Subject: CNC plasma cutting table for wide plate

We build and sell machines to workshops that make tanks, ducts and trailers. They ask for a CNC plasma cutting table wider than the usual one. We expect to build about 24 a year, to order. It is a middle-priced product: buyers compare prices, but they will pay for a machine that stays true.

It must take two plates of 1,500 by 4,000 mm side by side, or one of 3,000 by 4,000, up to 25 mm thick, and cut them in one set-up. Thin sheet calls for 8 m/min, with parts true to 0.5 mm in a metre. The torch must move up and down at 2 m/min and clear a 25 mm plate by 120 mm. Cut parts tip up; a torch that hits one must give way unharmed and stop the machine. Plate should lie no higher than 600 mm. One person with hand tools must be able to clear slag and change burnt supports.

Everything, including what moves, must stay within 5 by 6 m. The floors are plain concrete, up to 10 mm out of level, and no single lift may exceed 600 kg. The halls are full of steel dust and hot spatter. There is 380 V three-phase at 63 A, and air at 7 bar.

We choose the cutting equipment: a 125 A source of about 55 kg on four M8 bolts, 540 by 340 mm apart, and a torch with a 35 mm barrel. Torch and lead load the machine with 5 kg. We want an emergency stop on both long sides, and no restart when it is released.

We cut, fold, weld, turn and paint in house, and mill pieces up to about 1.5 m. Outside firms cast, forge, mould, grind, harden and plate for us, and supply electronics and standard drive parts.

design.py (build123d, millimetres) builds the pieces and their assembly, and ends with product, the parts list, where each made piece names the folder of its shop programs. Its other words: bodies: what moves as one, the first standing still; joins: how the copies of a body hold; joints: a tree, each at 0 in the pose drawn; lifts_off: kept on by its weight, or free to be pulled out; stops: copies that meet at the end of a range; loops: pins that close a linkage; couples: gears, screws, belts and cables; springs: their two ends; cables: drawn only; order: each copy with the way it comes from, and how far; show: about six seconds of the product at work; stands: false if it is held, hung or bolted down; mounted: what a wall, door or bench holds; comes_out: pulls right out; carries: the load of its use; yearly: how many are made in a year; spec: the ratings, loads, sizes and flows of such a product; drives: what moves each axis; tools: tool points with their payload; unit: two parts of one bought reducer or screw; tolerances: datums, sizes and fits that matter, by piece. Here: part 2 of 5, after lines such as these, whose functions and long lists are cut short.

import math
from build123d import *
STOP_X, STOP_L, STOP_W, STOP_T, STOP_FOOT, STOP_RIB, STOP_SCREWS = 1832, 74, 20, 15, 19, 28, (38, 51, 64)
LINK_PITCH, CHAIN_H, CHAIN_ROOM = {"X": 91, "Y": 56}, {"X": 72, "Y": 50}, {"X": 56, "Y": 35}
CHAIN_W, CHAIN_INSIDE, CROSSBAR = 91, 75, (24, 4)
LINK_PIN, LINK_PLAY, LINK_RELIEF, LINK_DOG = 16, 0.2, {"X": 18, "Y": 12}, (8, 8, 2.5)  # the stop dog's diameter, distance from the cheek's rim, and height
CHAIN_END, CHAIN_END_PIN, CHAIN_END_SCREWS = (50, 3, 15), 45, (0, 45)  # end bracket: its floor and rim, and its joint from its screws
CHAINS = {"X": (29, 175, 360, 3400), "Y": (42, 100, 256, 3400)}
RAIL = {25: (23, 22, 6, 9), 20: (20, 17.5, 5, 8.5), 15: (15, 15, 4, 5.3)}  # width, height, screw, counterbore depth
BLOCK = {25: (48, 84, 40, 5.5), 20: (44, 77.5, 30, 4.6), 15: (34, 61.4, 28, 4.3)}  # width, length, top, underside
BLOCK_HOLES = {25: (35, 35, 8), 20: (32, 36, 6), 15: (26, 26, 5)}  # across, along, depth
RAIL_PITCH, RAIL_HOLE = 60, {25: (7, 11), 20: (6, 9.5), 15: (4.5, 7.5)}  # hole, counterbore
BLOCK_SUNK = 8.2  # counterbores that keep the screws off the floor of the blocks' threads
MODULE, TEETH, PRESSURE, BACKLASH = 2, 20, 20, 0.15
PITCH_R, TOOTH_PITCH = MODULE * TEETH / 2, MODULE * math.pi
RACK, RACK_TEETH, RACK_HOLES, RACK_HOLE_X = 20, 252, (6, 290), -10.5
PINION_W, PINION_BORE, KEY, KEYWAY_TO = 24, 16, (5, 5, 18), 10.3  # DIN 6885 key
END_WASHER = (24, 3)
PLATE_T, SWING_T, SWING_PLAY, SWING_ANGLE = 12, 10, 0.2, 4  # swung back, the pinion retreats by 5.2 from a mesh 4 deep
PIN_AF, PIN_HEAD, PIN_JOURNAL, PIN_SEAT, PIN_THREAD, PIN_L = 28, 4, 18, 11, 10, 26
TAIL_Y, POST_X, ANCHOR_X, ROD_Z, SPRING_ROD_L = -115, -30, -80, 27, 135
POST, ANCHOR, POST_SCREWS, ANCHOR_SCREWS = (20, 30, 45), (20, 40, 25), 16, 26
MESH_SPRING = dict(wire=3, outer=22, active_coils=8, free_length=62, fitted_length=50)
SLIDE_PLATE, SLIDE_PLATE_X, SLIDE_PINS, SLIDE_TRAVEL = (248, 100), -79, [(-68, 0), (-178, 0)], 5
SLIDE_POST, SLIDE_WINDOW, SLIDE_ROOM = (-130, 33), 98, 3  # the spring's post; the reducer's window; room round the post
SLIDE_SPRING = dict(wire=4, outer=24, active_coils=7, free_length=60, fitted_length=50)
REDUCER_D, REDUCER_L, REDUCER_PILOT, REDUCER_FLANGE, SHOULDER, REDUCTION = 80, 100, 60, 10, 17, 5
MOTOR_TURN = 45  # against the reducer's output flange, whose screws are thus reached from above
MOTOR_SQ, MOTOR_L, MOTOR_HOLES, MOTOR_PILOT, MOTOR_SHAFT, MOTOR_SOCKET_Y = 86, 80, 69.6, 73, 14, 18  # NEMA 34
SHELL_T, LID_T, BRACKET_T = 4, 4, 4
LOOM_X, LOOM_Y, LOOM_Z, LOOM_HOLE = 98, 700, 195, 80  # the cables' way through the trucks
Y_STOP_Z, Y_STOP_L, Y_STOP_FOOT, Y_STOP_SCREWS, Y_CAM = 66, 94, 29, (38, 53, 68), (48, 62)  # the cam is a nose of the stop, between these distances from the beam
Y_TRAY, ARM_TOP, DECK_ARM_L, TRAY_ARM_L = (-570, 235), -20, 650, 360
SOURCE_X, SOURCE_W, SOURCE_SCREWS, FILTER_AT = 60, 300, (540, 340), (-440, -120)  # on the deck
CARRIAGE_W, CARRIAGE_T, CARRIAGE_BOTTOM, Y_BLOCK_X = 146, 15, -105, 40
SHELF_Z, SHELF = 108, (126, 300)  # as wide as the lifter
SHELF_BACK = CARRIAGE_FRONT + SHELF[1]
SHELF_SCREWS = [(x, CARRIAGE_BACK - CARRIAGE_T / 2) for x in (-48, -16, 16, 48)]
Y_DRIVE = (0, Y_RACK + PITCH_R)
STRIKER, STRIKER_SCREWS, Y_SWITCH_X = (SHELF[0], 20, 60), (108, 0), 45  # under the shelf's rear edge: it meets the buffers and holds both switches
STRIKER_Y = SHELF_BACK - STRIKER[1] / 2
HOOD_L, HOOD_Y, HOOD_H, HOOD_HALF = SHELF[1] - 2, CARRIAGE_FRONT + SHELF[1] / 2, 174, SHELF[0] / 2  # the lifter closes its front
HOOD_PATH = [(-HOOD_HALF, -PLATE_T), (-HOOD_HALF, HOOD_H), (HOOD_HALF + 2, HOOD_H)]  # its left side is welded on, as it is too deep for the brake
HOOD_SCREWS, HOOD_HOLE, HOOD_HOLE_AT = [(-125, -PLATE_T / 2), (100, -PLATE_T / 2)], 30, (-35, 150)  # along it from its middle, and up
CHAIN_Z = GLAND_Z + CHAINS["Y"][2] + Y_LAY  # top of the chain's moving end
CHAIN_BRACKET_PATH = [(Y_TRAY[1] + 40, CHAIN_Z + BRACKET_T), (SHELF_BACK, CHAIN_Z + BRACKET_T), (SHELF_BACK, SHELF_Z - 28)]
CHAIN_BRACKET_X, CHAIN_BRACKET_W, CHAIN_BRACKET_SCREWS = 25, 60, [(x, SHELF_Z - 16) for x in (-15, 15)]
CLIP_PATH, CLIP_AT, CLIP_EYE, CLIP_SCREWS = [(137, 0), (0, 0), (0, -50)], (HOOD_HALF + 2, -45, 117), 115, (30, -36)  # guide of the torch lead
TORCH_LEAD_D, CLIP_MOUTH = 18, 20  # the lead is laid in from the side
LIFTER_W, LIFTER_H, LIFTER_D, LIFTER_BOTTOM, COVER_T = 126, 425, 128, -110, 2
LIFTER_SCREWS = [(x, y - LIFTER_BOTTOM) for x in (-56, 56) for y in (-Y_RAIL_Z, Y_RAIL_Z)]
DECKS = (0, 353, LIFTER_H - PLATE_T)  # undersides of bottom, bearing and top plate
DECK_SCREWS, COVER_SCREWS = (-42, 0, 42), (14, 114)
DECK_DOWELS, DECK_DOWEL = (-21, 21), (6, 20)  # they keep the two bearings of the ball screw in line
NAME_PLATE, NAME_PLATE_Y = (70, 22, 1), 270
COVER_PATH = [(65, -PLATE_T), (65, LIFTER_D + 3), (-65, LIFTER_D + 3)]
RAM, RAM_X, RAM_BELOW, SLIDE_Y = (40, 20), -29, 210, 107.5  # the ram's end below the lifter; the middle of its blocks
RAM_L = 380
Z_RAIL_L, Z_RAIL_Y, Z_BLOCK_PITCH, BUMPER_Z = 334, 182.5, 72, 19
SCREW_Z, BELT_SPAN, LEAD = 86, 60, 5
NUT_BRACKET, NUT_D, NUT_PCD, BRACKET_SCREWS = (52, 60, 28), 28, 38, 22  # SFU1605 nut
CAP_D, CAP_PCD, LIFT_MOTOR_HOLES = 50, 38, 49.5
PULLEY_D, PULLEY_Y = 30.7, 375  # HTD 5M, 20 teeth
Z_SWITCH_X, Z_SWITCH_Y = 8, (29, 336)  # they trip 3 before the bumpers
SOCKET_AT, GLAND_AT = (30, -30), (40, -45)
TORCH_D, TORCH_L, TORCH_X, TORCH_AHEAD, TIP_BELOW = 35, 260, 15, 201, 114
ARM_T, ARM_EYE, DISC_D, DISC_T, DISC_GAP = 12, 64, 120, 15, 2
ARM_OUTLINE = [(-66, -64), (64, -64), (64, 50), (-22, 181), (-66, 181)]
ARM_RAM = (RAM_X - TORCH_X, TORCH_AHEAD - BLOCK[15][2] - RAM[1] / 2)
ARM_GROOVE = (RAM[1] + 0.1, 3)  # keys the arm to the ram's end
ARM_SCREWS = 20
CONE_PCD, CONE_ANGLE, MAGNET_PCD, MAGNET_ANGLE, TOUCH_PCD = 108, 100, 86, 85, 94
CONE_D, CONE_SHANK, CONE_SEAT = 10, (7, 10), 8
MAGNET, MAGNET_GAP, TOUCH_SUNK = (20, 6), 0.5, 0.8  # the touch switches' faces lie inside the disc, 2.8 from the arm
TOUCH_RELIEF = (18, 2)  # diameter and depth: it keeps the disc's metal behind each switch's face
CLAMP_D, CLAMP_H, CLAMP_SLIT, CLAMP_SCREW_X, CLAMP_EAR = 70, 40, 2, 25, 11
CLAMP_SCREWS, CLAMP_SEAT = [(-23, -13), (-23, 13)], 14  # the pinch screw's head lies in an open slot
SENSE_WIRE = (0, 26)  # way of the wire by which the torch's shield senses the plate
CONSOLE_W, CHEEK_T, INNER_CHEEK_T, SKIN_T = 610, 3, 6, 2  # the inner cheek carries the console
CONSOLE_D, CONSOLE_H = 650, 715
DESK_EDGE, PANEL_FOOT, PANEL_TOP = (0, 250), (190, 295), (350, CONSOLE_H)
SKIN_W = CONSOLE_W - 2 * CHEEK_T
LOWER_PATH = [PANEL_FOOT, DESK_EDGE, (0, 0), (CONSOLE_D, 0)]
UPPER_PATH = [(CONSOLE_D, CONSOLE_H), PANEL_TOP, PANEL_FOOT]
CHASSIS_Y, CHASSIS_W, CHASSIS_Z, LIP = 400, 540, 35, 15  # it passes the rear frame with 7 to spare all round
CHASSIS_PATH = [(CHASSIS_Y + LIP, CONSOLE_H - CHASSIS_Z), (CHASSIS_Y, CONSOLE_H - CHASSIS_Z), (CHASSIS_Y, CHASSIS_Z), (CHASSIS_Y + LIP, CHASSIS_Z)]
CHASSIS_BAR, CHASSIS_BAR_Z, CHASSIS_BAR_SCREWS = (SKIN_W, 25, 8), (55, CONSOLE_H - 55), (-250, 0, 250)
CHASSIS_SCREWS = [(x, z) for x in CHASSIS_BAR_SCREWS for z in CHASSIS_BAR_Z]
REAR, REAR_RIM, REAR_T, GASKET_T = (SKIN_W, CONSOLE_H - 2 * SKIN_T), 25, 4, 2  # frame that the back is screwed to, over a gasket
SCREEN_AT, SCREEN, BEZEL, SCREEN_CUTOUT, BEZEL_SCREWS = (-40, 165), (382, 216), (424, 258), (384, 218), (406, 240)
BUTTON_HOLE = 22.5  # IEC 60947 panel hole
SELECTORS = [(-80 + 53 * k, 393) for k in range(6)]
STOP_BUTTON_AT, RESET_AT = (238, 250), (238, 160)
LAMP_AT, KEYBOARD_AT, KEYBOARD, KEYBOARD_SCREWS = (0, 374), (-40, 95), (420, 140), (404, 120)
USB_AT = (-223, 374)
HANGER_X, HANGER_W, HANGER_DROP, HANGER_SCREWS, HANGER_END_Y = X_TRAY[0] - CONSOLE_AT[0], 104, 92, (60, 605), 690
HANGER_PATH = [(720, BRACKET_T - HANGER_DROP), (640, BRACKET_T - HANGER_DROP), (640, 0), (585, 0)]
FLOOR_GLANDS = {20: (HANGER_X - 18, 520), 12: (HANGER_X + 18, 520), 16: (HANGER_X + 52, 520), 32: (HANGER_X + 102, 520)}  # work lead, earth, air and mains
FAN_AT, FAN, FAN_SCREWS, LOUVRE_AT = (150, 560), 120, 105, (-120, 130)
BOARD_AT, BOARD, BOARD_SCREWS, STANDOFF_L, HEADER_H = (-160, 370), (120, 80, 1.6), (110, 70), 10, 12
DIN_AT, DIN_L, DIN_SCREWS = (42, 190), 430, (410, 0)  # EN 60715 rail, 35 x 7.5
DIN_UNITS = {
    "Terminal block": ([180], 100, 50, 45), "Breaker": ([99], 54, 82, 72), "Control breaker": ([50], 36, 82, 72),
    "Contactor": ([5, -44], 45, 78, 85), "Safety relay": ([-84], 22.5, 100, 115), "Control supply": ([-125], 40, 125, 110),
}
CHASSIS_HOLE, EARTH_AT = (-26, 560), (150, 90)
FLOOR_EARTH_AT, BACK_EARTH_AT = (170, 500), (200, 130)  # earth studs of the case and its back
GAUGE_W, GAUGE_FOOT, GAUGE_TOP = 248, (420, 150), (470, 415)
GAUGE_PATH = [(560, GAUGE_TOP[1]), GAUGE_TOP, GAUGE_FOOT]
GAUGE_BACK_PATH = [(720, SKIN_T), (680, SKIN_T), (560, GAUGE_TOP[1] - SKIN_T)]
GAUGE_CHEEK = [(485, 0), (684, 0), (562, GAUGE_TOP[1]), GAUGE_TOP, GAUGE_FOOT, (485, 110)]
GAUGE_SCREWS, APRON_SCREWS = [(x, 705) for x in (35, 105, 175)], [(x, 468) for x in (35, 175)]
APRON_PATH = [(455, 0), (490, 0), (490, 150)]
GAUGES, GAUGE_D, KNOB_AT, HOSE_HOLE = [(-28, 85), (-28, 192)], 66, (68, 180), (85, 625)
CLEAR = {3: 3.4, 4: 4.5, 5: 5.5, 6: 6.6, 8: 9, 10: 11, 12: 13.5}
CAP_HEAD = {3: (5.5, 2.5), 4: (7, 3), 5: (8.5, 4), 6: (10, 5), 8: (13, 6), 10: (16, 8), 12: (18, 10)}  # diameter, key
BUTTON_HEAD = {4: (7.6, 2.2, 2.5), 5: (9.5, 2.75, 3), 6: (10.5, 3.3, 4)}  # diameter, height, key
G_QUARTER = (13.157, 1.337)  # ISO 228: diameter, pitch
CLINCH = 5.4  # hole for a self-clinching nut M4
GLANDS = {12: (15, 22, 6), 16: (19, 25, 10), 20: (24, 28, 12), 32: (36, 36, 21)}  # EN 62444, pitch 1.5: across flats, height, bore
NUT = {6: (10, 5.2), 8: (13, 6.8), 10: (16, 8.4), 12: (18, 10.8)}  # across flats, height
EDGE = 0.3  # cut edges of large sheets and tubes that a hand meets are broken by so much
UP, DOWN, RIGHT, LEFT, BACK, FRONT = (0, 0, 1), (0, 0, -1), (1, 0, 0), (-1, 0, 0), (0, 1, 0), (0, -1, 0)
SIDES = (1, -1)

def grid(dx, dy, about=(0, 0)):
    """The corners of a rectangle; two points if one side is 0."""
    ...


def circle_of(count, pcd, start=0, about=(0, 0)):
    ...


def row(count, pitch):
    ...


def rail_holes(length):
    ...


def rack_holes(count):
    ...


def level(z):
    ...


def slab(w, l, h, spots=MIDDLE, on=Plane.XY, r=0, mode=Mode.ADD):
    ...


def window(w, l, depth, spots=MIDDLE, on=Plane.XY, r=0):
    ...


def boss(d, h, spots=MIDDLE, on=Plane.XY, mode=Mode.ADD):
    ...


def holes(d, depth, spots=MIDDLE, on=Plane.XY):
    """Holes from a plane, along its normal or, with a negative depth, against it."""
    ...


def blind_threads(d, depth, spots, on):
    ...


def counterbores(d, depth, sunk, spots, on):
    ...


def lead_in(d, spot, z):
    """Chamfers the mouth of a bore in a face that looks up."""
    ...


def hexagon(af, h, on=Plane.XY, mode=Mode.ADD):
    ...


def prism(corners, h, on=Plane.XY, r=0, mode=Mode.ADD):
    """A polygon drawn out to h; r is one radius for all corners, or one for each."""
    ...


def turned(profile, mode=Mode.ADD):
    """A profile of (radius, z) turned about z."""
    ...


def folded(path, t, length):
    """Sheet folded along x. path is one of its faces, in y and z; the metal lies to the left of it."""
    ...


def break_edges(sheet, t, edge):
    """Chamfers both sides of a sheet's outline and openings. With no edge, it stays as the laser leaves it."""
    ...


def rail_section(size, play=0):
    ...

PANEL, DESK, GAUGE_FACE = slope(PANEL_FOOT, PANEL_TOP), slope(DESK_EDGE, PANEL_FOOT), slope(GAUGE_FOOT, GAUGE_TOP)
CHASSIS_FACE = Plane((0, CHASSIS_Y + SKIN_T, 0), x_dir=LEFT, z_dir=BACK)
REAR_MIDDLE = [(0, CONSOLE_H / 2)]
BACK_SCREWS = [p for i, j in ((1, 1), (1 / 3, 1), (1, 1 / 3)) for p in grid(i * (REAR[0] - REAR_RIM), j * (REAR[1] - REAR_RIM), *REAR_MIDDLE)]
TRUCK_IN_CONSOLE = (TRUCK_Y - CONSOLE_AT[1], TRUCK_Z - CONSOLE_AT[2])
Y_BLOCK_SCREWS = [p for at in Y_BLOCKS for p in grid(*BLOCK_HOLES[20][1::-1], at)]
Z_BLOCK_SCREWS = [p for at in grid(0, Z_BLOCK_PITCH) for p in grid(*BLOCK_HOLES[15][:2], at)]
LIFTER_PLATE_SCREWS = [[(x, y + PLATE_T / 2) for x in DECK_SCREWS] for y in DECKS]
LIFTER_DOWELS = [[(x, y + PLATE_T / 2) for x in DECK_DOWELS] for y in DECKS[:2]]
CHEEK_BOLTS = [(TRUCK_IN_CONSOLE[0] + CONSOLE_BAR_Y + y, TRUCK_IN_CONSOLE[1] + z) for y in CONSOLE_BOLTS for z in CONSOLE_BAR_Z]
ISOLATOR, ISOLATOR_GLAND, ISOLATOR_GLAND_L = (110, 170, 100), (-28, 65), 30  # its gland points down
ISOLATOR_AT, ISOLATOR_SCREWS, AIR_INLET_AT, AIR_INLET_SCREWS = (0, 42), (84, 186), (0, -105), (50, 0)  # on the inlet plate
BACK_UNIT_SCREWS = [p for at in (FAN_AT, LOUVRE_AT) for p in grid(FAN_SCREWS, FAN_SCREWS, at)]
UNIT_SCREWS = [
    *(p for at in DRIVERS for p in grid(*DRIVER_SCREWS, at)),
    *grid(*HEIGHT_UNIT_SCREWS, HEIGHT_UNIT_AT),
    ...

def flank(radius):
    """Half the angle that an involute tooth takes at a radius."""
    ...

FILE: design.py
def make_pinion():
    root, base, tip = PITCH_R - 1.25 * MODULE, PITCH_R * math.cos(math.radians(PRESSURE)), PITCH_R + MODULE
    radii = [base + (tip - base) * f for f in (0, 0.1, 0.35, 0.65, 1)]

    def point(radius, tooth, side):
        angle = 2 * math.pi * tooth / TEETH + side * flank(radius)
        return radius * math.cos(angle), radius * math.sin(angle)

    with BuildPart() as p:
        with BuildSketch():
            with BuildLine():
                for k in range(TEETH):
                    for side in SIDES:
                        Line(point(root, k, side), point(base, k, side))
                        Spline([point(r, k, side) for r in radii])
                    ThreePointArc(point(tip, k, -1), point(tip, k, 0), point(tip, k, 1))
                    ThreePointArc(point(root, k, 1), point(root, k + 0.5, 0), point(root, k + 1, -1))
            make_face()
        extrude(amount=PINION_W, dir=UP)
        r = PINION_BORE / 2
        turned([(0, 0), (r + 0.5, 0), (r, 0.5), (r, PINION_W - 0.5), (r + 0.5, PINION_W), (0, PINION_W)], Mode.SUBTRACT)
        window(KEYWAY_TO, KEY[0], PINION_W, [(KEYWAY_TO / 2, 0)])
    return p.part


def make_pinion_washer():
    with BuildPart() as p:
        boss(*END_WASHER)
        holes(CLEAR[5], END_WASHER[1])
    return p.part


def make_mesh_spring(spring=MESH_SPRING):
    with BuildPart() as p:
        boss(spring["outer"], spring["fitted_length"])
        holes(spring["outer"] - 2 * spring["wire"], spring["fitted_length"])
    return p.part


def make_slide_spring():
    return make_mesh_spring(SLIDE_SPRING)


# Carriage


def make_carriage_plate():
    with BuildPart() as p:
        slab(CARRIAGE_W, SHELF_Z - CARRIAGE_BOTTOM, CARRIAGE_T, [(0, (SHELF_Z + CARRIAGE_BOTTOM) / 2)], r=2)
        counterbores(5, -CARRIAGE_T, BLOCK_SUNK, Y_BLOCK_SCREWS, level(CARRIAGE_T))
        holes(6, CARRIAGE_T, [(x, y + LIFTER_BOTTOM) for x, y in LIFTER_SCREWS])
        blind_threads(6, 15, [(x, CARRIAGE_T / 2) for x, y in SHELF_SCREWS], Plane.XZ.offset(-SHELF_Z))
    return p.part


def make_carriage_shelf():
    drive, (post, tail) = Plane((*Y_DRIVE, 0), x_dir=BACK, z_dir=UP), SLIDE_POST
    with BuildPart() as p:
        slab(*SHELF, PLATE_T, [(0, HOOD_Y)], r=2)
        window(SLIDE_WINDOW, SLIDE_WINDOW, PLATE_T, [(SLIDE_TRAVEL / 2, 0)], drive, 10)  # motor, reducer and pinion lift out through it as one
        holes(PIN_SEAT, PLATE_T, SLIDE_PINS, drive)
        window(POST[0] + SLIDE_TRAVEL + SLIDE_ROOM, POST[1] + 2 * SLIDE_ROOM, PLATE_T, [(post + (SLIDE_TRAVEL - SLIDE_ROOM) / 2, tail)], drive, SLIDE_ROOM)
        holes(6, PLATE_T, grid(0, ANCHOR_SCREWS, (post + ANCHOR_X - POST_X, tail)), drive)
        holes(CLEAR[6], PLATE_T, SHELF_SCREWS + grid(*STRIKER_SCREWS, (0, STRIKER_Y)))
        for s in SIDES:
            blind_threads(4, -s * 8, [(HOOD_Y + y, PLATE_T + z) for y, z in HOOD_SCREWS], Plane.YZ.offset(s * HOOD_HALF))
    return p.part


def make_striker():
    """Its top lies at z = 0."""
    w, t, h = STRIKER
    with BuildPart() as p:
        slab(w, t, -h)
        back = Plane.XZ.offset(-t / 2)
        blind_threads(6, -15, grid(*STRIKER_SCREWS), Plane.XY)
        holes(12, t, grid(2 * Y_SWITCH_X, 0, (0, Y_STOP_Z - SHELF_Z)), back)  # M12 x 1
        holes(6, t, [(CHAIN_BRACKET_X + x, z - SHELF_Z) for x, z in CHAIN_BRACKET_SCREWS], back)
    return p.part


def make_drive_cover(edge=EDGE):
    """x runs toward the back of the machine, and y to the left."""
    with BuildPart() as p:
        folded(HOOD_PATH, SKIN_T, HOOD_L)
        break_edges(p, SKIN_T, edge)
        side = Plane.XZ.offset(HOOD_HALF)
        holes(CLEAR[4] + 0.5, SKIN_T, HOOD_SCREWS, side)
        holes(HOOD_HOLE, SKIN_T, [HOOD_HOLE_AT], side)
        holes(CLINCH, SKIN_T, grid(CLIP_SCREWS[0], 0, (CLIP_AT[1] - HOOD_Y, CLIP_AT[2] + CLIP_SCREWS[1])), side)
    return p.part


def make_drive_cover_side(edge=EDGE):
    with BuildPart() as p:
        slab(HOOD_L, HOOD_H + PLATE_T, SKIN_T, [(0, (HOOD_H - PLATE_T) / 2)], r=1)
        break_edges(p, SKIN_T, edge)
        holes(CLEAR[4] + 0.5, SKIN_T, HOOD_SCREWS)
    return p.part


def make_drive_cover_end():
    with BuildPart() as p:
        prism([(-HOOD_HALF, 0), (HOOD_HALF, 0), (HOOD_HALF, HOOD_H), (-HOOD_HALF, HOOD_H)], SKIN_T, r=[0, 0, SKIN_T, SKIN_T])
    return p.part


def make_chain_bracket():
    with BuildPart() as p:
        folded(CHAIN_BRACKET_PATH, BRACKET_T, CHAIN_BRACKET_W)
        holes(CLEAR[6], -BRACKET_T, CHAIN_BRACKET_SCREWS, Plane.XZ.offset(-SHELF_BACK))
        holes(4, BRACKET_T, grid(*CHAIN_END_SCREWS, (0, Y_TRAY[1])), level(CHAIN_Z))
    return p.part


def make_lead_guide():
    with BuildPart() as p:
        folded(CLIP_PATH, BRACKET_T, 50)
        holes(HOOD_HOLE, -BRACKET_T, [(0, CLIP_EYE)])
        window(CLIP_MOUTH, CLIP_EYE, -BRACKET_T, [(0, 1.5 * CLIP_EYE)])
        holes(CLEAR[4], -BRACKET_T, grid(CLIP_SCREWS[0], 0, (0, CLIP_SCREWS[1])), Plane.XZ)
    return p.part


# Lifter. Its three level plates have their back edge at y = 0.

SCREW_AT, LIFT_MOTOR_AT = (RAM_X, -SCREW_Z), (RAM_X + BELT_SPAN, -SCREW_Z)
Z_SWITCH_SCREWS = [p for y in Z_SWITCH_Y for p in grid(0, 10.5, (Z_SWITCH_X + 8, y))]


def make_lifter_back():
    with BuildPart() as p:
        slab(LIFTER_W, LIFTER_H, -PLATE_T, [(0, LIFTER_H / 2)], r=2)
        counterbores(5, PLATE_T, 6, sum(LIFTER_PLATE_SCREWS, []), level(-PLATE_T))
        holes(CLEAR[6], -PLATE_T, LIFTER_SCREWS)
        holes(DECK_DOWEL[0], -PLATE_T, sum(LIFTER_DOWELS, []))
        holes(4, -PLATE_T, [(RAM_X, Z_RAIL_Y + y) for y in rail_holes(Z_RAIL_L)])
        blind_threads(3, -8, Z_SWITCH_SCREWS, Plane.XY)
    return p.part


def lifter_plate(cover_screws, dowels=True):
    slab(LIFTER_W, LIFTER_D, PLATE_T, [(0, -LIFTER_D / 2)], r=2)
    blind_threads(5, 12, [(x, PLATE_T / 2) for x in DECK_SCREWS], Plane.XZ)
    if dowels:
        holes(DECK_DOWEL[0], 12, [(x, PLATE_T / 2) for x in DECK_DOWELS], Plane.XZ)
    for s in SIDES if cover_screws else ():
        blind_threads(4, -s * 8, [(-y, PLATE_T / 2) for y in COVER_SCREWS], Plane.YZ.offset(s * LIFTER_W / 2))


def make_lifter_bottom():
    with BuildPart() as p:
        lifter_plate(cover_screws=True)
        window(RAM[0] + 6, RAM[1] + 6, PLATE_T, [(RAM_X, -BLOCK[15][2] - RAM[1] / 2)], r=5)
        holes(22, PLATE_T, [SCREW_AT])
        holes(26, -9, [SCREW_AT], level(PLATE_T))  # bearing 6000, with room to float
        lead_in(26, SCREW_AT, PLATE_T)
        holes(12, PLATE_T, [GLAND_AT])  # M12 x 1.5
    return p.part


def make_bearing_plate():
    with BuildPart() as p:
        lifter_plate(cover_screws=False)
        holes(24, PLATE_T, [SCREW_AT, LIFT_MOTOR_AT, SOCKET_AT])
        holes(28, -8, [SCREW_AT], level(PLATE_T))  # bearing 6001
        lead_in(28, SCREW_AT, PLATE_T)
        holes(4, PLATE_T, circle_of(3, CAP_PCD, 60, SCREW_AT))
        with BuildSketch():  # slots to tension the belt
            with Locations(*grid(LIFT_MOTOR_HOLES, LIFT_MOTOR_HOLES, LIFT_MOTOR_AT)):
                SlotCenterToCenter(3, CLEAR[5])
        extrude(amount=PLATE_T, mode=Mode.SUBTRACT)
    return p.part


def make_lifter_top():
    with BuildPart() as p:
        lifter_plate(cover_screws=True, dowels=False)
        holes(16, PLATE_T, [SOCKET_AT])  # M16 x 1
    return p.part


def make_bearing_cap():
    with BuildPart() as p:
        boss(CAP_D, 3)
        holes(24, 3)
        holes(CLEAR[4], 3, circle_of(3, CAP_PCD, 60))
    return p.part


def make_ram():
    """The middle of its two blocks lies at the origin."""
    with BuildPart() as p:
        end = RAM_BELOW + SLIDE_Y
        slab(RAM[0], RAM_L, RAM[1], [(0, RAM_L / 2 - end)])
        counterbores(4, -RAM[1], BLOCK_SUNK, Z_BLOCK_SCREWS, level(RAM[1]))
        counterbores(6, RAM[1], 7, grid(BRACKET_SCREWS, 0), Plane.XY)
        blind_threads(8, -19, grid(ARM_SCREWS, 0, (0, RAM[1] / 2)), Plane.XZ.offset(end))
    return p.part


def make_nut_bracket():
    with BuildPart() as p:
        w, depth, h = NUT_BRACKET
        back = SCREW_Z - BLOCK[15][2] - RAM[1]
        slab(w, depth, h, [(0, back - depth / 2)], r=3)
        holes(NUT_D + 0.5, h)  # the nut finds the screw's line before it is tightened
        blind_threads(5, 12, circle_of(4, NUT_PCD, 45), Plane.XY)
        blind_threads(6, 14, grid(BRACKET_SCREWS, 0, (0, h / 2)), Plane.XZ.offset(-back))
    return p.part


COVER_HOLES = [(x, z) for x in row(2, LIFTER_H - PLATE_T) for z in COVER_SCREWS]


def make_lifter_cover(edge=EDGE):
    with BuildPart() as p:
        folded(COVER_PATH, COVER_T, LIFTER_H)
        break_edges(p, COVER_T, edge)
        holes(CLEAR[4], 2 * LIFTER_W, COVER_HOLES, Plane.XZ.offset(-LIFTER_W))
    return p.part


def make_lifter_side(edge=EDGE):
    with BuildPart() as p:
        slab(LIFTER_H, LIFTER_D + PLATE_T, COVER_T, [(0, (LIFTER_D - PLATE_T) / 2)], r=1)
        break_edges(p, COVER_T, edge)
        holes(CLEAR[4], COVER_T, COVER_HOLES)
    return p.part


def make_name_plate():
    with BuildPart() as p:
        slab(*NAME_PLATE, r=3)
    return p.part


# Breakaway holder

MAGNETS, CONES = circle_of(3, MAGNET_PCD, MAGNET_ANGLE), circle_of(3, CONE_PCD, CONE_ANGLE)
TOUCH_SWITCHES = circle_of(3, TOUCH_PCD)  # in series: one of them lifts whichever way the disc tilts
MAGNET_POCKET = (MAGNET[0] + 0.25, MAGNET[1] + MAGNET_GAP - DISC_GAP)
CONE_R = CONE_SHANK[0] / 2 + 0.015  # pressed in
CONE_TOP = DISC_GAP + CONE_SEAT / 2 - 1


def make_holder_arm():
    with BuildPart() as p:
        prism(ARM_OUTLINE, ARM_T, r=[45, 45, 45, 5, 5])
        holes(ARM_EYE, ARM_T)
        window(3 * RAM[0], ARM_GROOVE[0], -ARM_GROOVE[1], [ARM_RAM], level(ARM_T))
        holes(CONE_SHANK[0], ARM_T, CONES)
        holes(CLEAR[8], ARM_T, grid(ARM_SCREWS, 0, ARM_RAM))
    return p.part


def make_holder_disc():
    with BuildPart() as p:
        boss(DISC_D, DISC_T)
        holes(TORCH_D + 1, DISC_T)
        holes(*MAGNET_POCKET, MAGNETS)
        holes(CLEAR[4], DISC_T, MAGNETS)
        holes(6, DISC_T, CLAMP_SCREWS)
        holes(CLEAR[6], DISC_T, [SENSE_WIRE])
        holes(12, DISC_T, TOUCH_SWITCHES)  # M12 x 1
        holes(*TOUCH_RELIEF, TOUCH_SWITCHES)
        with Locations(*[Plane((*at, 0), z_dir=DOWN) for at in CONES]):
            CounterSinkHole(2.1, CONE_SEAT / 2, DISC_T, 90)
    return p.part


def make_seat_cone():
    with BuildPart() as p:
        length = CONE_SHANK[1]
        turned([(0, -length), (CONE_R - 0.4, -length), (CONE_R, 1 - length), (CONE_R, 0), (CONE_D / 2, 0), (CONE_D / 2, CONE_TOP + 1 - CONE_D / 2), (1, CONE_TOP), (0, CONE_TOP)])
    return p.part


def make_torch_clamp():
    with BuildPart() as p:
        boss(CLAMP_D, CLAMP_H)
        holes(TORCH_D, CLAMP_H)
        counterbores(6, -CLAMP_H, 15, CLAMP_SCREWS, level(CLAMP_H))
        window(CLAMP_D / 2, CLAMP_SLIT, CLAMP_H, [(CLAMP_D / 4 + 5, 0)])
        pinch = [(CLAMP_SCREW_X, CLAMP_H / 2)]
        blind_threads(6, -15.5, pinch, Plane.XZ)
        holes(CLEAR[6], CLAMP_D, pinch, Plane.XZ)
        with BuildSketch(Plane.XZ.offset(CLAMP_EAR)):
            with Locations((CLAMP_SCREW_X + CLAMP_D / 4, CLAMP_H / 2)):
                SlotCenterToCenter(CLAMP_D / 2, CLAMP_SEAT)
        extrude(amount=CLAMP_D, mode=Mode.SUBTRACT)
        holes(CLEAR[6], CLAMP_H, [SENSE_WIRE])
    return p.part


# Console and gauge panel


def make_console_cheek(inner=False, edge=EDGE):
    t = INNER_CHEEK_T if inner else CHEEK_T
    with BuildPart() as p:
        prism([(0, 0), (CONSOLE_D, 0), *UPPER_PATH, DESK_EDGE], t, r=3)
        break_edges(p, t, edge)
        if inner:
            holes(CLEAR[10] + 1, t, CHEEK_BOLTS)
            holes(LOOM_HOLE, t, [(TRUCK_IN_CONSOLE[0] + LOOM_Y, TRUCK_IN_CONSOLE[1] + LOOM_Z)])
    return p.part


def make_console_inner_cheek(edge=EDGE):
    return make_console_cheek(inner=True, edge=edge)


def make_console_desk(edge=EDGE):
    with BuildPart() as p:
        folded(LOWER_PATH, SKIN_T, SKIN_W)
        break_edges(p, SKIN_T, edge)
        for d, spot in FLOOR_GLANDS.items():
            holes(d + 0.5, SKIN_T, [spot])
        holes(CLEAR[6], SKIN_T, [FLOOR_EARTH_AT, *grid(HANGER_SCREWS[0], 0, (HANGER_X, HANGER_SCREWS[1]))])
        holes(CLINCH, -SKIN_T, grid(*KEYBOARD_SCREWS, KEYBOARD_AT), DESK)
        holes(20, -SKIN_T, [KEYBOARD_AT], DESK)
    return p.part


def make_console_panel(edge=EDGE):
    with BuildPart() as p:
        folded(UPPER_PATH, SKIN_T, SKIN_W)
        break_edges(p, SKIN_T, edge)
        window(*SCREEN_CUTOUT, -SKIN_T, [SCREEN_AT], PANEL, 3)
        holes(CLINCH, -SKIN_T, grid(*BEZEL_SCREWS, SCREEN_AT), PANEL)
        holes(BUTTON_HOLE, -SKIN_T, [*SELECTORS, STOP_BUTTON_AT, RESET_AT], PANEL)
        holes(BUTTON_HOLE, -SKIN_T, [LAMP_AT, USB_AT], level(CONSOLE_H))
    return p.part


def make_chassis_plate():
    with BuildPart() as p:
        folded(CHASSIS_PATH, SKIN_T, CHASSIS_W)
        holes(CLEAR[6], -SKIN_T, CHASSIS_SCREWS, CHASSIS_FACE)
        holes(CLINCH, -SKIN_T, UNIT_SCREWS, CHASSIS_FACE)
        holes(CLEAR[6], -SKIN_T, [EARTH_AT], CHASSIS_FACE)
        holes(4.2, -SKIN_T, grid(*BOARD_SCREWS, BOARD_AT), CHASSIS_FACE)  # clinched standoffs
        holes(LOOM_HOLE, -SKIN_T, [CHASSIS_HOLE], CHASSIS_FACE)
    return p.part


def make_chassis_bar():
    with BuildPart() as p:
        slab(*CHASSIS_BAR)
        holes(5, CHASSIS_BAR[2], [(x, 0) for x in CHASSIS_BAR_SCREWS])
    return p.part


def make_console_frame(t=REAR_T, hole=4):
    with BuildPart() as p:
        slab(*REAR, t, REAR_MIDDLE)
        window(REAR[0] - 2 * REAR_RIM, REAR[1] - 2 * REAR_RIM, t, REAR_MIDDLE, r=5)
        holes(hole, t, BACK_SCREWS)
    return p.part


def make_chain_hanger():
    with BuildPart() as p:
        folded(HANGER_PATH, BRACKET_T, HANGER_W)
        holes(CLEAR[6], -BRACKET_T, grid(HANGER_SCREWS[0], 0, (0, HANGER_SCREWS[1])))
        holes(4, BRACKET_T, grid(*CHAIN_END_SCREWS[::-1], (0, HANGER_END_Y)), level(-HANGER_DROP))
    return p.part


def make_console_back(edge=EDGE):
    """Its inner face looks up."""
    with BuildPart() as p:
        slab(*REAR, -SKIN_T, REAR_MIDDLE, r=3)
        window(88, 6, -SKIN_T, [(x, z + rise) for x, z in (FAN_AT, LOUVRE_AT) for rise in row(8, 11)], r=2)
        break_edges(p, SKIN_T, edge)
        holes(CLEAR[4] + 0.5, -SKIN_T, BACK_SCREWS)
        holes(CLEAR[6], -SKIN_T, [BACK_EARTH_AT])
        holes(CLEAR[4], -SKIN_T, BACK_UNIT_SCREWS)
    return p.part


def make_gauge_hood():
    with BuildPart() as p:
        folded(GAUGE_PATH, SKIN_T, GAUGE_W - 2 * CHEEK_T)
        holes(BUTTON_HOLE, -SKIN_T, [*GAUGES, KNOB_AT], GAUGE_FACE)
    return p.part


def make_gauge_back(edge=EDGE):
    with BuildPart() as p:
        folded(GAUGE_BACK_PATH, SKIN_T, GAUGE_W - 2 * CHEEK_T)
        break_edges(p, SKIN_T, edge)
        holes(CLEAR[4], SKIN_T, [(x - GAUGE_W / 2, y) for x, y in GAUGE_SCREWS])
    return p.part


def make_gauge_cheek(edge=EDGE):
    with BuildPart() as p:
        prism(GAUGE_CHEEK, CHEEK_T, r=[2, 2, 3, 3, 2, 40])
        break_edges(p, CHEEK_T, edge)
    return p.part


def make_gauge_apron():
    """Welded between the cheeks, it is the gauge panel's front foot."""
    with BuildPart() as p:
        folded(APRON_PATH, SKIN_T, GAUGE_W - 2 * CHEEK_T)
        holes(CLEAR[4] + 0.5, SKIN_T, [(x - GAUGE_W / 2, y) for x, y in APRON_SCREWS])
    return p.part


def make_relay_board():
    with BuildPart() as p:
        slab(*BOARD)
        holes(3.2, BOARD[2], grid(*BOARD_SCREWS))
    return p.part


# Standard parts


def shank(d, length):
    point = min(0.12 * d, 0.6)
    return [(0, -length), (d / 2 - point, -length), (d / 2, point - length), (d / 2, 0)]


def chamfered_hexagon(af, h):
    hexagon(af, h)
    edge = 0.07 * af
    turned([(0, 0), (af / 2 - 0.05, 0), (0.6 * af, edge), (0.6 * af, h - edge), (af / 2 - 0.05, h), (0, h)], Mode.INTERSECT)


def make_cap_screw(d, length):
    head, key = CAP_HEAD[d]
    with BuildPart() as p:
        turned([*shank(d, length), (head / 2, 0), (head / 2, 0.9 * d), (head / 2 - 0.09 * d, d), (0, d)])
        hexagon(key, -0.55 * d, level(d), Mode.SUBTRACT)
    return p.part


def make_button_screw(d, length):
    head, h, key = BUTTON_HEAD[d]
    with BuildPart() as p:
        turned([*shank(d, length), (head / 2, 0), (head / 2, 0.15 * h), (0.45 * head, 0.4 * h), (0.22 * head, h), (0, h)])
        hexagon(key, -0.6 * h, level(h), Mode.SUBTRACT)
    return p.part


def make_hex_bolt(d, length):
    with BuildPart() as p:
        chamfered_hexagon(NUT[d][0], 0.625 * d)
        turned([*shank(d, length), (0, 0)])
    return p.part


def make_nut(d, insert=False):
    af, h = NUT[d]
    with BuildPart() as p:
        chamfered_hexagon(af, h)
        if insert:
            top = h + max(0.3 * d, 1.8)
            turned([(0, h), (0.47 * af, h), (0.4 * af, top), (0, top)])
        holes(d, 2 * h)
    return p.part


def make_clinch_nut():
    with BuildPart() as p:
        turned([(2, -0.9), (CLINCH / 2, -0.9), (CLINCH / 2, 0), (3.95, 0), (3.95, 2), (2, 2)])
    return p.part


def make_ring(bore, outside, h):
    with BuildPart() as p:
        boss(outside, h)
        holes(bore, h)
    return p.part


def make_rod(d, length, edge=0.6):
    with BuildPart() as p:
        boss(d, length)
        chamfer(p.edges().filter_by(GeomType.CIRCLE), edge)
    return p.part


def make_gland(d):
    af, h, bore = GLANDS[d]
    with BuildPart() as p:
        turned([(0, -8), (d / 2, -8), (d / 2, 0), (0.4 * af, 0), (0.4 * af, 5.5), (0.56 * af, 5.5), (0.56 * af, h - 6), (0.4 * af, h), (0, h)])
        hexagon(af, 3.5)
        holes(bore, h + 8, on=level(-8))
    return p.part


def make_gland_nut(d):
    with BuildPart() as p:
        hexagon(GLANDS[d][0] + 3, 5)
        holes(d, 5)
    return p.part


def make_grommet(hole, panel, cables=None):
    """With cables (x, y, diameter), a membrane closes it round them."""
    with BuildPart() as p:
        r = hole / 2
        turned([(r - 3, -3), (r, -3), (r + 2.5, 0), (r, 0), (r, panel), (r + 4, panel), (r + 4, panel + 3), (r - 3, panel + 3)])
        if cables is not None:
            boss(hole, -3)
            for x, y, d in cables:
                holes(d, -3, [(x, y)])
    return p.part


def make_buffer(buffer):
    d, length, stud, z = buffer
    with BuildPart() as p:
        boss(d, length)
        fillet(p.edges().sort_by(Axis.Z)[-1], 3)
        boss(stud, -STOP_T)
    return p.part


def make_bumper():
    with BuildPart() as p:
        turned([(0, -3), (4.2, -3), (5, 0), (0, 0)])
    return p.part

# Bought guides and drives


def make_profile_rail(size, length):
    w, h, screw, sunk = RAIL[size]
    with BuildPart() as p:
        prism(rail_section(size), length, Plane.XZ.offset(-length / 2))
        for d, depth in zip(RAIL_HOLE[size], (h, sunk)):
            holes(d, -depth, [(0, y) for y in rail_holes(length)], level(h))
    return p.part


def make_rail_block(size):
    """Its origin lies on the underside of the rail."""
    (w, length, top, under), (across, along, depth) = BLOCK[size], BLOCK_HOLES[size]
    with BuildPart() as p:
        slab(w, 0.68 * length, top - under, on=level(under))
        slab(w - 1, length, top - under - 1, on=level(under), r=2)  # end caps with wipers
        prism(rail_section(size, 0.03), length, Plane.XZ.offset(-length / 2), mode=Mode.SUBTRACT)
        holes(RAIL[size][2], -depth, grid(across, along), level(top))
    return p.part


def make_rack(lengths):
    """A run of rack. The pitch line runs along y, and the teeth point to +x."""
    lean, back = math.tan(math.radians(PRESSURE)), MODULE - RACK
    tooth = [(x, s * (TOOTH_PITCH / 4 - x * lean)) for x, s in ((-1.25 * MODULE, -1), (MODULE, -1), (MODULE, 1), (-1.25 * MODULE, 1))]
    teeth = [(x, middle + y) for middle in row(lengths * RACK_TEETH, TOOTH_PITCH) for x, y in tooth]  # the butted lengths are drawn as one
    with BuildPart() as p:
        extrude(Face(Wire.make_polygon([*teeth, (back, teeth[-1][1]), (back, teeth[0][1])])), amount=RACK, dir=UP)
        with Locations(*[(RACK_HOLE_X, y, RACK) for y in rack_holes(lengths)]):
            CounterBoreHole(CLEAR[5] / 2, 4.5, 7, RACK)
    return p.part


SHAFT_END, KEY_Z, KEY_SEAT, HUB_SCREW_Z = 1 - SHOULDER - PINION_W, -SHOULDER - PINION_W / 2 + 0.5, 5, 82


def key_shape(z, mode=Mode.ADD):
    with BuildSketch(Plane.YZ.offset(KEY_SEAT)) as outline:
        with Locations((0, z)):
            SlotOverall(KEY[2], KEY[0], rotation=90)
    extrude(outline.sketch, amount=KEY[1], mode=mode)


def make_key():
    with BuildPart() as p:
        key_shape(0)
    return p.part


def make_reducer_case():
    with BuildPart() as p:
        boss(REDUCER_PILOT - 0.04, -3)
        boss(REDUCER_D, REDUCER_L)
        slab(MOTOR_SQ, MOTOR_SQ, -34, on=level(REDUCER_L), r=6)
        flange = Plane.XY.rotated((0, 0, MOTOR_TURN))
        slab(MOTOR_SQ, MOTOR_SQ, REDUCER_FLANGE, on=flange, r=6)
        holes(CLEAR[6], REDUCER_FLANGE, grid(MOTOR_HOLES, MOTOR_HOLES), flange)
        holes(25.1, REDUCER_L + 3, on=level(-3))
        holes(MOTOR_PILOT + 0.06, -3, on=level(REDUCER_L))
        holes(5, -12, grid(MOTOR_HOLES, MOTOR_HOLES), level(REDUCER_L))
        holes(10, -MOTOR_SQ, [(0, HUB_SCREW_Z)], Plane.YZ)  # way in to the hub's set screw
    return p.part


def make_reducer_output():
    with BuildPart() as p:
        turned([(0, SHAFT_END), (PINION_BORE / 2 - 0.5, SHAFT_END), (PINION_BORE / 2 - 0.01, SHAFT_END + 0.5), (PINION_BORE / 2 - 0.01, -SHOULDER), (12.5, -SHOULDER), (12.5, 45.8), (0, 45.8)])
        key_shape(KEY_Z, Mode.SUBTRACT)
        holes(5, 15, on=level(SHAFT_END))
    return p.part


def make_reducer_input():
    with BuildPart() as p:
        boss(25, 46, on=level(46))
        holes(MOTOR_SHAFT, -28, on=level(92))
        window(9, KEY[0], -28, [(4.5, 0)], level(92))
        holes(4, -13, [(0, HUB_SCREW_Z)], Plane.YZ)
    return p.part


def make_stepper():
    with BuildPart() as p:
        slab(MOTOR_SQ, MOTOR_SQ, MOTOR_L, r=6)
        window(28, 28, MOTOR_L, grid(MOTOR_SQ, MOTOR_SQ), level(10), 6)
        boss(MOTOR_PILOT, -2)
        slab(10, 20, 16, [(MOTOR_SQ / 2 + 5, MOTOR_SOCKET_Y)], level(MOTOR_L - 20), 2)  # keyed four-pin socket
        holes(MOTOR_SHAFT + 0.1, MOTOR_L - 4, on=level(-2))
        holes(48.4, 50, on=level(14))
        holes(CLEAR[5], 10, grid(MOTOR_HOLES, MOTOR_HOLES))
    return p.part


def make_stepper_rotor():
    with BuildPart() as p:
        boss(MOTOR_SHAFT, MOTOR_L + 25, on=level(-32))
        boss(48, 48, on=level(15))
        slab(9, KEY[0], 22, [(4.5, 0)], level(-31))
    return p.part


def make_barrel_switch(reach):
    """M12 x 1, with its lock nut on z = 0 and the sensing face below."""
    with BuildPart() as p:
        boss(12, 62, on=level(-reach))
        hexagon(17, 4)
        boss(9, 10, on=level(62 - reach))  # keyed plug
    return p.part


def make_block_switch():
    with BuildPart() as p:
        slab(36, 18, 18, r=2)
        holes(CLEAR[3], 18, grid(0, 10.5, (8, 0)))
        holes(6, -4, grid(0, 10.5, (8, 0)), level(18))
    return p.part


BEARING_Z, LOWER_BEARING_Z = DECKS[1] + PLATE_T - 8, PLATE_T - 8
SHAFT_FLAT, JOURNAL = 4.5, 10.005  # the lower journal is 10 k5


def make_ball_screw():
    with BuildPart() as p:
        top = PULLEY_Y + 22
        turned([(0, LOWER_BEARING_Z), (JOURNAL / 2, LOWER_BEARING_Z), (JOURNAL / 2, PLATE_T), (7, PLATE_T), (8, PLATE_T + 1), (8, BEARING_Z), (6, BEARING_Z), (6, PULLEY_Y), (5, PULLEY_Y), (5, top), (0, top)])
        window(2, 10, 20, [(SHAFT_FLAT + 1, 0)], level(top - 20))
    return p.part


def make_ball_nut():
    with BuildPart() as p:
        boss(48, -10)
        window(50, 10, -10, grid(0, 50))
        boss(NUT_D - 0.04, 32)
        holes(16.1, 42, on=level(-10))
        holes(CLEAR[5], -10, circle_of(4, NUT_PCD, 45) + circle_of(2, NUT_PCD))
    return p.part


def make_bearing_nut():
    with BuildPart() as p:
        turned([(6, 0), (8.3, 0), (11, 2), (11, 8), (6, 8)])
        window(3, 3, -4, circle_of(4, 22), level(8))
    return p.part


def make_lift_motor():
    with BuildPart() as p:
        slab(60, 60, -44, r=4)
        boss(56, -128)
        boss(50, -160)  # brake
        boss(40, -174)  # encoder
        boss(20, 4)
        holes(10.1, -44, on=level(4))
        holes(5, -10, grid(LIFT_MOTOR_HOLES, LIFT_MOTOR_HOLES))
    return p.part


def make_lift_motor_shaft():
    with BuildPart() as p:
        boss(10, 80, on=level(-39))
        window(2, 10, 22, [(SHAFT_FLAT + 1, 0)], level(19))
    return p.part


def make_pulley():
    with BuildPart() as p:
        boss(PULLEY_D, 11, on=level(9))
        holes(3.2, 11, circle_of(20, PULLEY_D - 1.1), level(9))
        boss(21, 8)
        for z in (8, 20):
            boss(36, 1, on=level(z))
        holes(10, 21)
        holes(4, 11, [(0, 4.5)], Plane.YZ)
    return p.part


def make_set_screw():
    with BuildPart() as p:
        turned([*shank(4, 5), (0, 0)])
        hexagon(2, -2, mode=Mode.SUBTRACT)
    return p.part


def make_belt():
    with BuildPart() as p:
        with BuildSketch():  # without its teeth
            SlotCenterToCenter(BELT_SPAN, PULLEY_D + 3.6)
            SlotCenterToCenter(BELT_SPAN, PULLEY_D, mode=Mode.SUBTRACT)
        extrude(amount=9)
    return p.part


# Torch and plasma source

TORCH_PARTS = {  # (radius, height above the tip)
    "Torch": [(3, 50), (11, 50), (11, 70), (TORCH_D / 2, 70), (TORCH_D / 2, TORCH_L - 22), (12, TORCH_L), (0, TORCH_L), (0, 60), (3, 60)],
    "Electrode": [(0, 11), (2, 11), (3.5, 14), (3.5, 50), (3, 50), (3, 59), (0, 59)],
    "Swirl ring": [(3.6, 36), (8, 36), (8, 50), (3.6, 50)],
    "Nozzle": [(0.7, 4), (2.5, 4), (7, 14), (7, 32), (9, 32), (9, 36), (5, 36), (5, 13), (0.7, 8)],
    "Retaining cap": [(7.1, 28), (9, 28), (9, 18), (12, 18), (12, 24), (16, 40), (16, 69), (11, 69), (11, 40), (9.5, 32), (7.1, 32)],
    "Shield": [(1.5, 0), (4, 0), (13.5, 16), (13.5, 24), (12, 24), (12, 18), (10, 16), (3, 2), (1.5, 2)],
}


def make_torch_part(name):
    with BuildPart() as p:
        turned(TORCH_PARTS[name])
    return p.part


SOURCE_SIDE, SOURCE_H = Plane.XZ.offset(-SOURCE_W / 2), 426
SOURCE_BACK = [(-358, 6), (-422, SOURCE_H)]
SOURCE_SEAM = [(240, 6), (72, 342), (155, SOURCE_H)]
SOURCE_GRILLE = [(-262, 12), (-110, 12), (-290, 225), (-366, 395), (-400, 395), (-340, 200)]
SOURCE_SCOOP = [(105, 20), (195, 20), (62, 250), (8, 265)]
SOURCE_BADGE, SOURCE_BLEND = [(-262, 285), (-40, 285), (-60, 368), (-282, 368)], 20


def hoop(foot, top, width, stand_off=(0, 0, 0)):
    """A carrying handle of tube, across the plasma source."""
    side = [Vector(foot), Vector(foot) + stand_off, Vector(top)] if any(stand_off) else [Vector(foot), Vector(top)]
    with BuildLine(mode=Mode.PRIVATE) as path:
        FilletPolyline(*[v - (0, width / 2, 0) for v in side], *[v + (0, width / 2, 0) for v in side[::-1]], radius=30)
    wire = path.wire()
    with BuildSketch(Plane(wire @ 0, z_dir=wire % 0)) as section:
        Circle(12)
    sweep(section.sketch, wire)


def make_source_case():
    with BuildPart() as p:
        prism([SOURCE_BACK[0], *SOURCE_SEAM, SOURCE_BACK[1]], SOURCE_W, SOURCE_SIDE)
        fillet(p.edges().filter_by(Axis.X).group_by(Axis.Z)[-1], SOURCE_BLEND)
        slab(SOURCE_SCREWS[0] + 60, SOURCE_SCREWS[1] + 30, 6, r=10)
        holes(CLEAR[8] + 1, 6, grid(*SOURCE_SCREWS))
        for s in SIDES:
            side = Plane.XZ.offset(s * SOURCE_W / 2)
            prism(SOURCE_GRILLE, -s * 8, side, mode=Mode.SUBTRACT)
            prism(SOURCE_SCOOP, -s * 10, side, 6, Mode.SUBTRACT)
            prism(SOURCE_BADGE, -s * 4, side, 8, Mode.SUBTRACT)
    return p.part


def make_source_grille():
    with BuildPart() as p:
        prism(SOURCE_GRILLE, 8, Plane.XZ.offset(-4))
        window(30, 7, 8, [(-205 - 11 * k, 35 + 20 * k) for k in range(9)], Plane.XZ.offset(-4), 2)
    return p.part


def make_source_front():
    with BuildPart() as p:
        prism([(362, 6), (222, SOURCE_H), *SOURCE_SEAM[::-1]], SOURCE_W, SOURCE_SIDE, [0, 25, 0, 0, 0])
        fillet(p.edges().filter_by(Axis.X).group_by(Axis.Z)[-1], SOURCE_BLEND)
        hoop((320, 0, 70), (262, 0, 525), 230, (105, 0, 36))
    return p.part


def make_source_handle():
    with BuildPart() as p:
        hoop((0, 0, 0), (0, 0, 110), 230)
    return p.part


def make_air_filter():
    with BuildPart() as p:
        slab(66, 44, 3, r=4)
        turned([(0, 3), (16, 3), (19, 20), (19, 80), (14, 80), (14, 130), (17, 130), (16, 160), (0, 160)])
        slab(40, 40, 40, on=level(80), r=4)
        boss(38, 16, [(0, 100)], Plane.XZ.offset(20))
        holes(CLEAR[4], 3, grid(*AIR_INLET_SCREWS))
    return p.part


def make_air_inlet():
    with BuildPart() as p:
        slab(66, 36, 3, r=4)
        slab(32, 32, 36, r=3)
        boss(14, 26, [(0, 20)], Plane.XZ.offset(16))  # quick coupling
        slab(10, 46, 6, on=level(36), r=3)  # lever
        holes(CLEAR[4], 3, grid(*AIR_INLET_SCREWS))
    return p.part


# Drag chains. A link runs along x from its pins to its eyes, and the chain bends toward +z.

CHEEK = (CHAIN_W - CHAIN_INSIDE) / 2
CHEEK_LAP = (CHEEK + LINK_PLAY) / 2


def link_bend(axis):
    return 2 * math.degrees(math.asin(LINK_PITCH[axis] / 2 / CHAINS[axis][1]))


def link_lap(axis, x, way, face, depth):
    """Halves a cheek round its joint at x, for the neighbour that lies that way."""
    h = CHAIN_H[axis]
    holes(h + 1, depth, [(x, 0)], face)
    window(h + LINK_RELIEF[axis], h, depth, [(x + way * (h - LINK_RELIEF[axis]) / 2, 0)], face)


def link_eyes(axis, x):
    """The next link's dogs run in curved slots, which stop it when straight and when bent to the chain's radius."""
    d, rim, h = LINK_DOG
    radius = CHAIN_H[axis] / 2 - rim
    spare = math.degrees(LINK_PLAY / 2 / radius)
    for s in SIDES:
        inside = Plane.XZ.offset(s * CHAIN_INSIDE / 2)
        link_lap(axis, x, 1, inside, s * CHEEK_LAP)
        holes(LINK_PIN + LINK_PLAY, s * CHEEK, [(x, 0)], inside)
        with BuildSketch(inside) as slot:
            with BuildLine(mode=Mode.PRIVATE):
                arc = CenterArc((x, 0), radius, spare, link_bend(axis) - 2 * spare)
            SlotArc(arc, d + LINK_PLAY)
        extrude(slot.sketch, amount=s * (CHEEK_LAP + h), dir=inside.z_dir, mode=Mode.SUBTRACT)


def make_chain_link(axis):
    pitch, h = LINK_PITCH[axis], CHAIN_H[axis]
    with BuildPart() as p:  # the inner crossbar, which opens, is drawn as one with the link, and the dividers are left out
        with BuildSketch(Plane.XZ):
            with Locations((pitch / 2, 0)):
                SlotCenterToCenter(pitch, h)
        extrude(amount=CHAIN_W / 2, both=True)
        window(4 * pitch, CHAIN_INSIDE, h, on=level(-h / 2))
        for s in SIDES:
            slab(CROSSBAR[0], CHAIN_INSIDE, s * CROSSBAR[1], [(pitch / 2, 0)], level(s * CHAIN_ROOM[axis] / 2))
            link_lap(axis, 0, -1, Plane.XZ.offset(s * CHAIN_W / 2), -s * CHEEK_LAP)
            lap = Plane.XZ.offset(s * (CHAIN_W / 2 - CHEEK_LAP))
            boss(LINK_PIN, s * CHEEK_LAP, on=lap)
            boss(LINK_DOG[0], s * LINK_DOG[2], [(h / 2 - LINK_DOG[1], 0)], lap)
        link_eyes(axis, pitch)
    return p.part


def make_chain_end(axis, end):
    """The fixed end has a link's eyes at the origin. The moving end has pins there, on which the last link pivots freely."""
    (floor, t, rim), h = CHAIN_END, CHAIN_H[axis]
    way, width, height = (-1, CHAIN_W, h) if end == "fixed" else (1, CHAIN_W - 2 * CHEEK_LAP, rim)
    length, underside = CHAIN_END_PIN + floor / 2, level(-h / 2)
    with BuildPart() as p:
        boss(h, width, on=Plane.XZ.offset(-width / 2))
        slab(length, width, height, [(way * length / 2, 0)], underside)
        if end == "fixed":
            link_eyes(axis, 0)
        else:
            boss(LINK_PIN, CHAIN_W, on=Plane.XZ.offset(-CHAIN_W / 2))
        window(2 * length, CHAIN_INSIDE, h, on=underside)
        slab(floor, CHAIN_INSIDE, t, [(way * CHAIN_END_PIN, 0)], underside)
        holes(CLEAR[4], t, grid(*CHAIN_END_SCREWS, (way * CHAIN_END_PIN, 0)), underside)
    return p.part


# Bought electrics


def make_cased_unit(size, screws, fins=0):
    """A case on a foot plate, with a strip of plug-in terminals."""
    w, h, depth = size
    with BuildPart() as p:
        slab(w, screws[1] + 14, 3, r=3)
        slab(w, h, depth - 10, r=2)
        slab(14, h - 20, depth, r=1)
        if fins:
            window(12, 5, depth, [(w / 2 - 6, y) for y in row(fins, 10)], level(3))
        holes(CLEAR[4], 3, grid(*screws))
    return p.part


def make_isolator():
    with BuildPart() as p:
        lid, handle, inlet = level(ISOLATOR[2]), (0, 48), (0, -40)
        slab(ISOLATOR[0], ISOLATOR_SCREWS[1] + 14, 3, r=4)
        slab(*ISOLATOR, r=8)
        boss(56, 6, [handle], lid)
        slab(14, 52, 22, [handle], lid, 4)
        boss(69.5, 67, [inlet], lid)  # IEC 60309 inlet, 63 A
        holes(61.5, 67, [inlet], lid)
        boss(8, 60, circle_of(5, 36.5, 270, inlet), lid)
        boss(36, ISOLATOR_GLAND_L, [ISOLATOR_GLAND], Plane.XZ.offset(ISOLATOR[1] / 2))  # gland M32
        holes(CLEAR[4], 3, grid(*ISOLATOR_SCREWS))
    return p.part


def make_din_rail():
    half = [(13.5, 0), (13.5, 6.5), (17.5, 6.5), (17.5, 7.5), (12.5, 7.5), (12.5, 1)]
    with BuildPart() as p:
        prism(half + [(-y, z) for y, z in half[::-1]], DIN_L, Plane.YZ.offset(-DIN_L / 2))
        holes(CLEAR[4], 1, grid(*DIN_SCREWS))
    return p.part


def make_din_unit(name):
    w, h, depth = DIN_UNITS[name][1:]
    with BuildPart() as p:
        slab(w, h, depth - 19, on=level(4))
        slab(w, min(45, h - 16), -15, on=level(depth))
        window(w, 31, 3.5, on=level(4))  # the clip that grips the rail
        window(w, 35, 1, on=level(6.5))
        holes(5, -4, [(x, s * (h / 2 - 4)) for x in row(int(w // 14), 14) for s in SIDES], level(depth - 15))
    return p.part


def make_controller():
    with BuildPart() as p:
        slab(*BEZEL, 4, r=6)
        slab(*SCREEN, -55, r=4)
        window(*SCREEN, -2, on=level(4))
        holes(CLEAR[4], 4, grid(*BEZEL_SCREWS))
    return p.part


def make_screen():
    with BuildPart() as p:
        slab(SCREEN[0] - 3, SCREEN[1] - 3, 2, on=level(2))
    return p.part


def make_keyboard():
    with BuildPart() as p:
        slab(*KEYBOARD, 4, r=6)
        slab(19, 19, 8, [(x, y) for x in row(15, 25) for y in row(4, 27)])
        boss(14, -12)  # plug
        holes(CLEAR[4], 4, grid(*KEYBOARD_SCREWS))
    return p.part


PANEL_HEADS = {  # (radius, height) in front of the panel; each has an M22 x 1 barrel and a ring nut
    "Selector switch": [(14.5, 0), (14.5, 7), (11, 10), (0, 10)],
    "Reset button": [(14.5, 0), (14.5, 9), (11, 9), (11, 12), (0, 12)],
    "Emergency stop button": [(14.5, 0), (14.5, 10), (10, 10), (10, 18), (20, 18), (20, 26), (14, 31), (0, 32)],
    "Signal lamp": [(22, 0), (22, 8), (20, 8), (19, 36), (13, 44), (0, 46)],
    "USB socket": [(15, 0), (15, 6), (14, 6), (14, 18), (12, 20), (0, 20)],
    "Pressure gauge": [(GAUGE_D / 2, 0), (GAUGE_D / 2, 16), (GAUGE_D / 2 - 2, 20), (GAUGE_D / 2 - 5, 20), (GAUGE_D / 2 - 5, 16), (3, 16), (3, 18), (0, 18)],
}


def make_panel_unit(name):
    with BuildPart() as p:
        turned([(0, -36), (11, -36), (11, 0), *PANEL_HEADS[name]])
        if name == "Selector switch":
            slab(7, 30, 14, on=level(10), r=3)
        if name == "Pressure gauge":
            prism([(-2, -2), (22, 12), (-3, 1)], 1, level(16))
    return p.part


def make_regulator():
    with BuildPart() as p:
        turned([(0, -56), (11, -56), (11, 0), (17, 0), (16, 30), (0, 30)])
        holes(G_QUARTER[0], 10, on=level(-56))  # inlet port G1/4
        holes(5, 24, circle_of(10, 36), level(6))
    return p.part


def make_ring_nut():
    with BuildPart() as p:
        hexagon(27, 5)
        holes(22, 5)
    return p.part


def make_fan():
    with BuildPart() as p:
        slab(FAN, FAN, 25, r=7)
        holes(FAN - 6, 25)
        boss(44, 25)
        for w, l in ((FAN - 2, 6), (6, FAN - 2)):
            slab(w, l, -3, on=level(25))
        holes(4, 25, grid(FAN_SCREWS, FAN_SCREWS))
    return p.part


def make_intake_filter():
    with BuildPart() as p:  # without its mat
        slab(FAN, FAN, 12, r=7)
        window(45, 45, 12, grid(48, 48), r=3)
        holes(4, 12, grid(FAN_SCREWS, FAN_SCREWS))
    return p.part


def make_lifter_socket():
    with BuildPart() as p:
        boss(16, -PLATE_T)
        hexagon(19, 3)
        turned([(0, 3), (9, 3), (9, 14), (7.5, 14), (6, 28), (0, 28)])
    return p.part


def make_cable_lug(d):
    with BuildPart() as p:
        slab(2 * d, 3 * d, 2, [(0, d / 2)], r=0.8 * d)
        slab(1.5 * d, 2 * d, d, [(0, 2.6 * d)], r=1)
        holes(CLEAR[d], 2)
    return p.part


# Work on the bed


def make_blank(size):
    with BuildPart() as p:
        slab(*size)
    return p.part


def make_round_blank(size):
    with BuildPart() as p:
        boss(*size)
    return p.part


def make_offcut(corners):
    """What is left between cut discs: its sides are hollow."""
    with BuildPart() as p:
        with BuildSketch():
            with BuildLine():
                for a, b in zip(corners, corners[1:] + corners[:1]):
                    RadiusArc(a, b, 420)
            make_face()
        extrude(amount=6, dir=UP)
    return p.part


# Layout: where each copy stands, what it moves with and what it is joined to, in the order of assembly

PLACES, BODIES, JOINS, ORDER, MOUNTED = {}, {"frame": []}, [], [], []
JOINTS, COUPLES, STOPS, SPRINGS, SCREWS, GROMMETS = [], [], [], [], {}, {}
LOOPS, CHAIN_LINKS, REACHES = [], {}, {}
BENCHES = [ORDER]
STANDARDS = {"Cap screw": "ISO4762", "Button screw": "ISO7380", "Hex bolt": "ISO4017"}


def facing(origin, z, x=None):
    return Location(Plane(origin, x_dir=x, z_dir=z))


def at(frame, x=0, y=0, z=0):
    return [round(v, 3) for v in (frame * Pos(x, y, z)).position]


def toward(frame, way):
    return [round(v, 5) for v in (frame * Pos(*way)).position - frame.position]


def stand(name, place, body):
    PLACES.setdefault(name, []).append(place)
    BODIES.setdefault(body, []).append(f"{name}-{len(PLACES[name])}")
    return BODIES[body][-1]


def step(names, way=UP, travel=100, **words):
    BENCHES[-1].append({"put": list(names), **(words or {"from": list(way), "travel": travel})})


def fit(name, place, body, way=UP, travel=100, **joins):
    """Puts one copy, from the given way. Each further word names a join and the copies that it is made to."""
    copy = stand(name, place, body)
    step([copy], way, travel)
    JOINS.extend([copy, other, kind] for kind, others in joins.items() for other in others)
    return copy


def screws(kind, d, length, frame, spots, z, body, locked=False, **route):
    """Screws whose heads bear on the level z of a frame, and face along its z. Short ones, and those on turning parts or with a short grip, have a locking patch."""
    name = f"{kind} M{d}x{length}" + (" with nylon patch" if locked or length <= 2.5 * d else "")
    SCREWS[name] = {"bought": f"{STANDARDS[kind]} M{d}x{length}"}
    names = [stand(name, frame * Pos(x, y, z), body) for x, y in spots]
    step(names, toward(frame, UP), length + 5, **route)
    return names


def screws_from_behind(kind, d, length, frame, spots, z, body, **words):
    return screws(kind, d, length, frame * Rot(180, 0, 0), [(x, -y) for x, y in spots], -z, body, **words)


def begin():
    BENCHES.append([])


def set_aside(group):
    ORDER.append({"group": group, "steps": BENCHES.pop()})


def finish(group, way=UP, travel=900):
    set_aside(group)
    step(["@" + group], way, travel)


def grommet(hole, t, place, body, panel, kind="Grommet"):
    name = f"{kind} {hole} x {t}"
    GROMMETS[name] = f"rubber {kind.lower()} for a hole of {hole} in a wall of {t}"
    return fit(name, place, body, toward(place, UP), t + 12, snap=[panel])
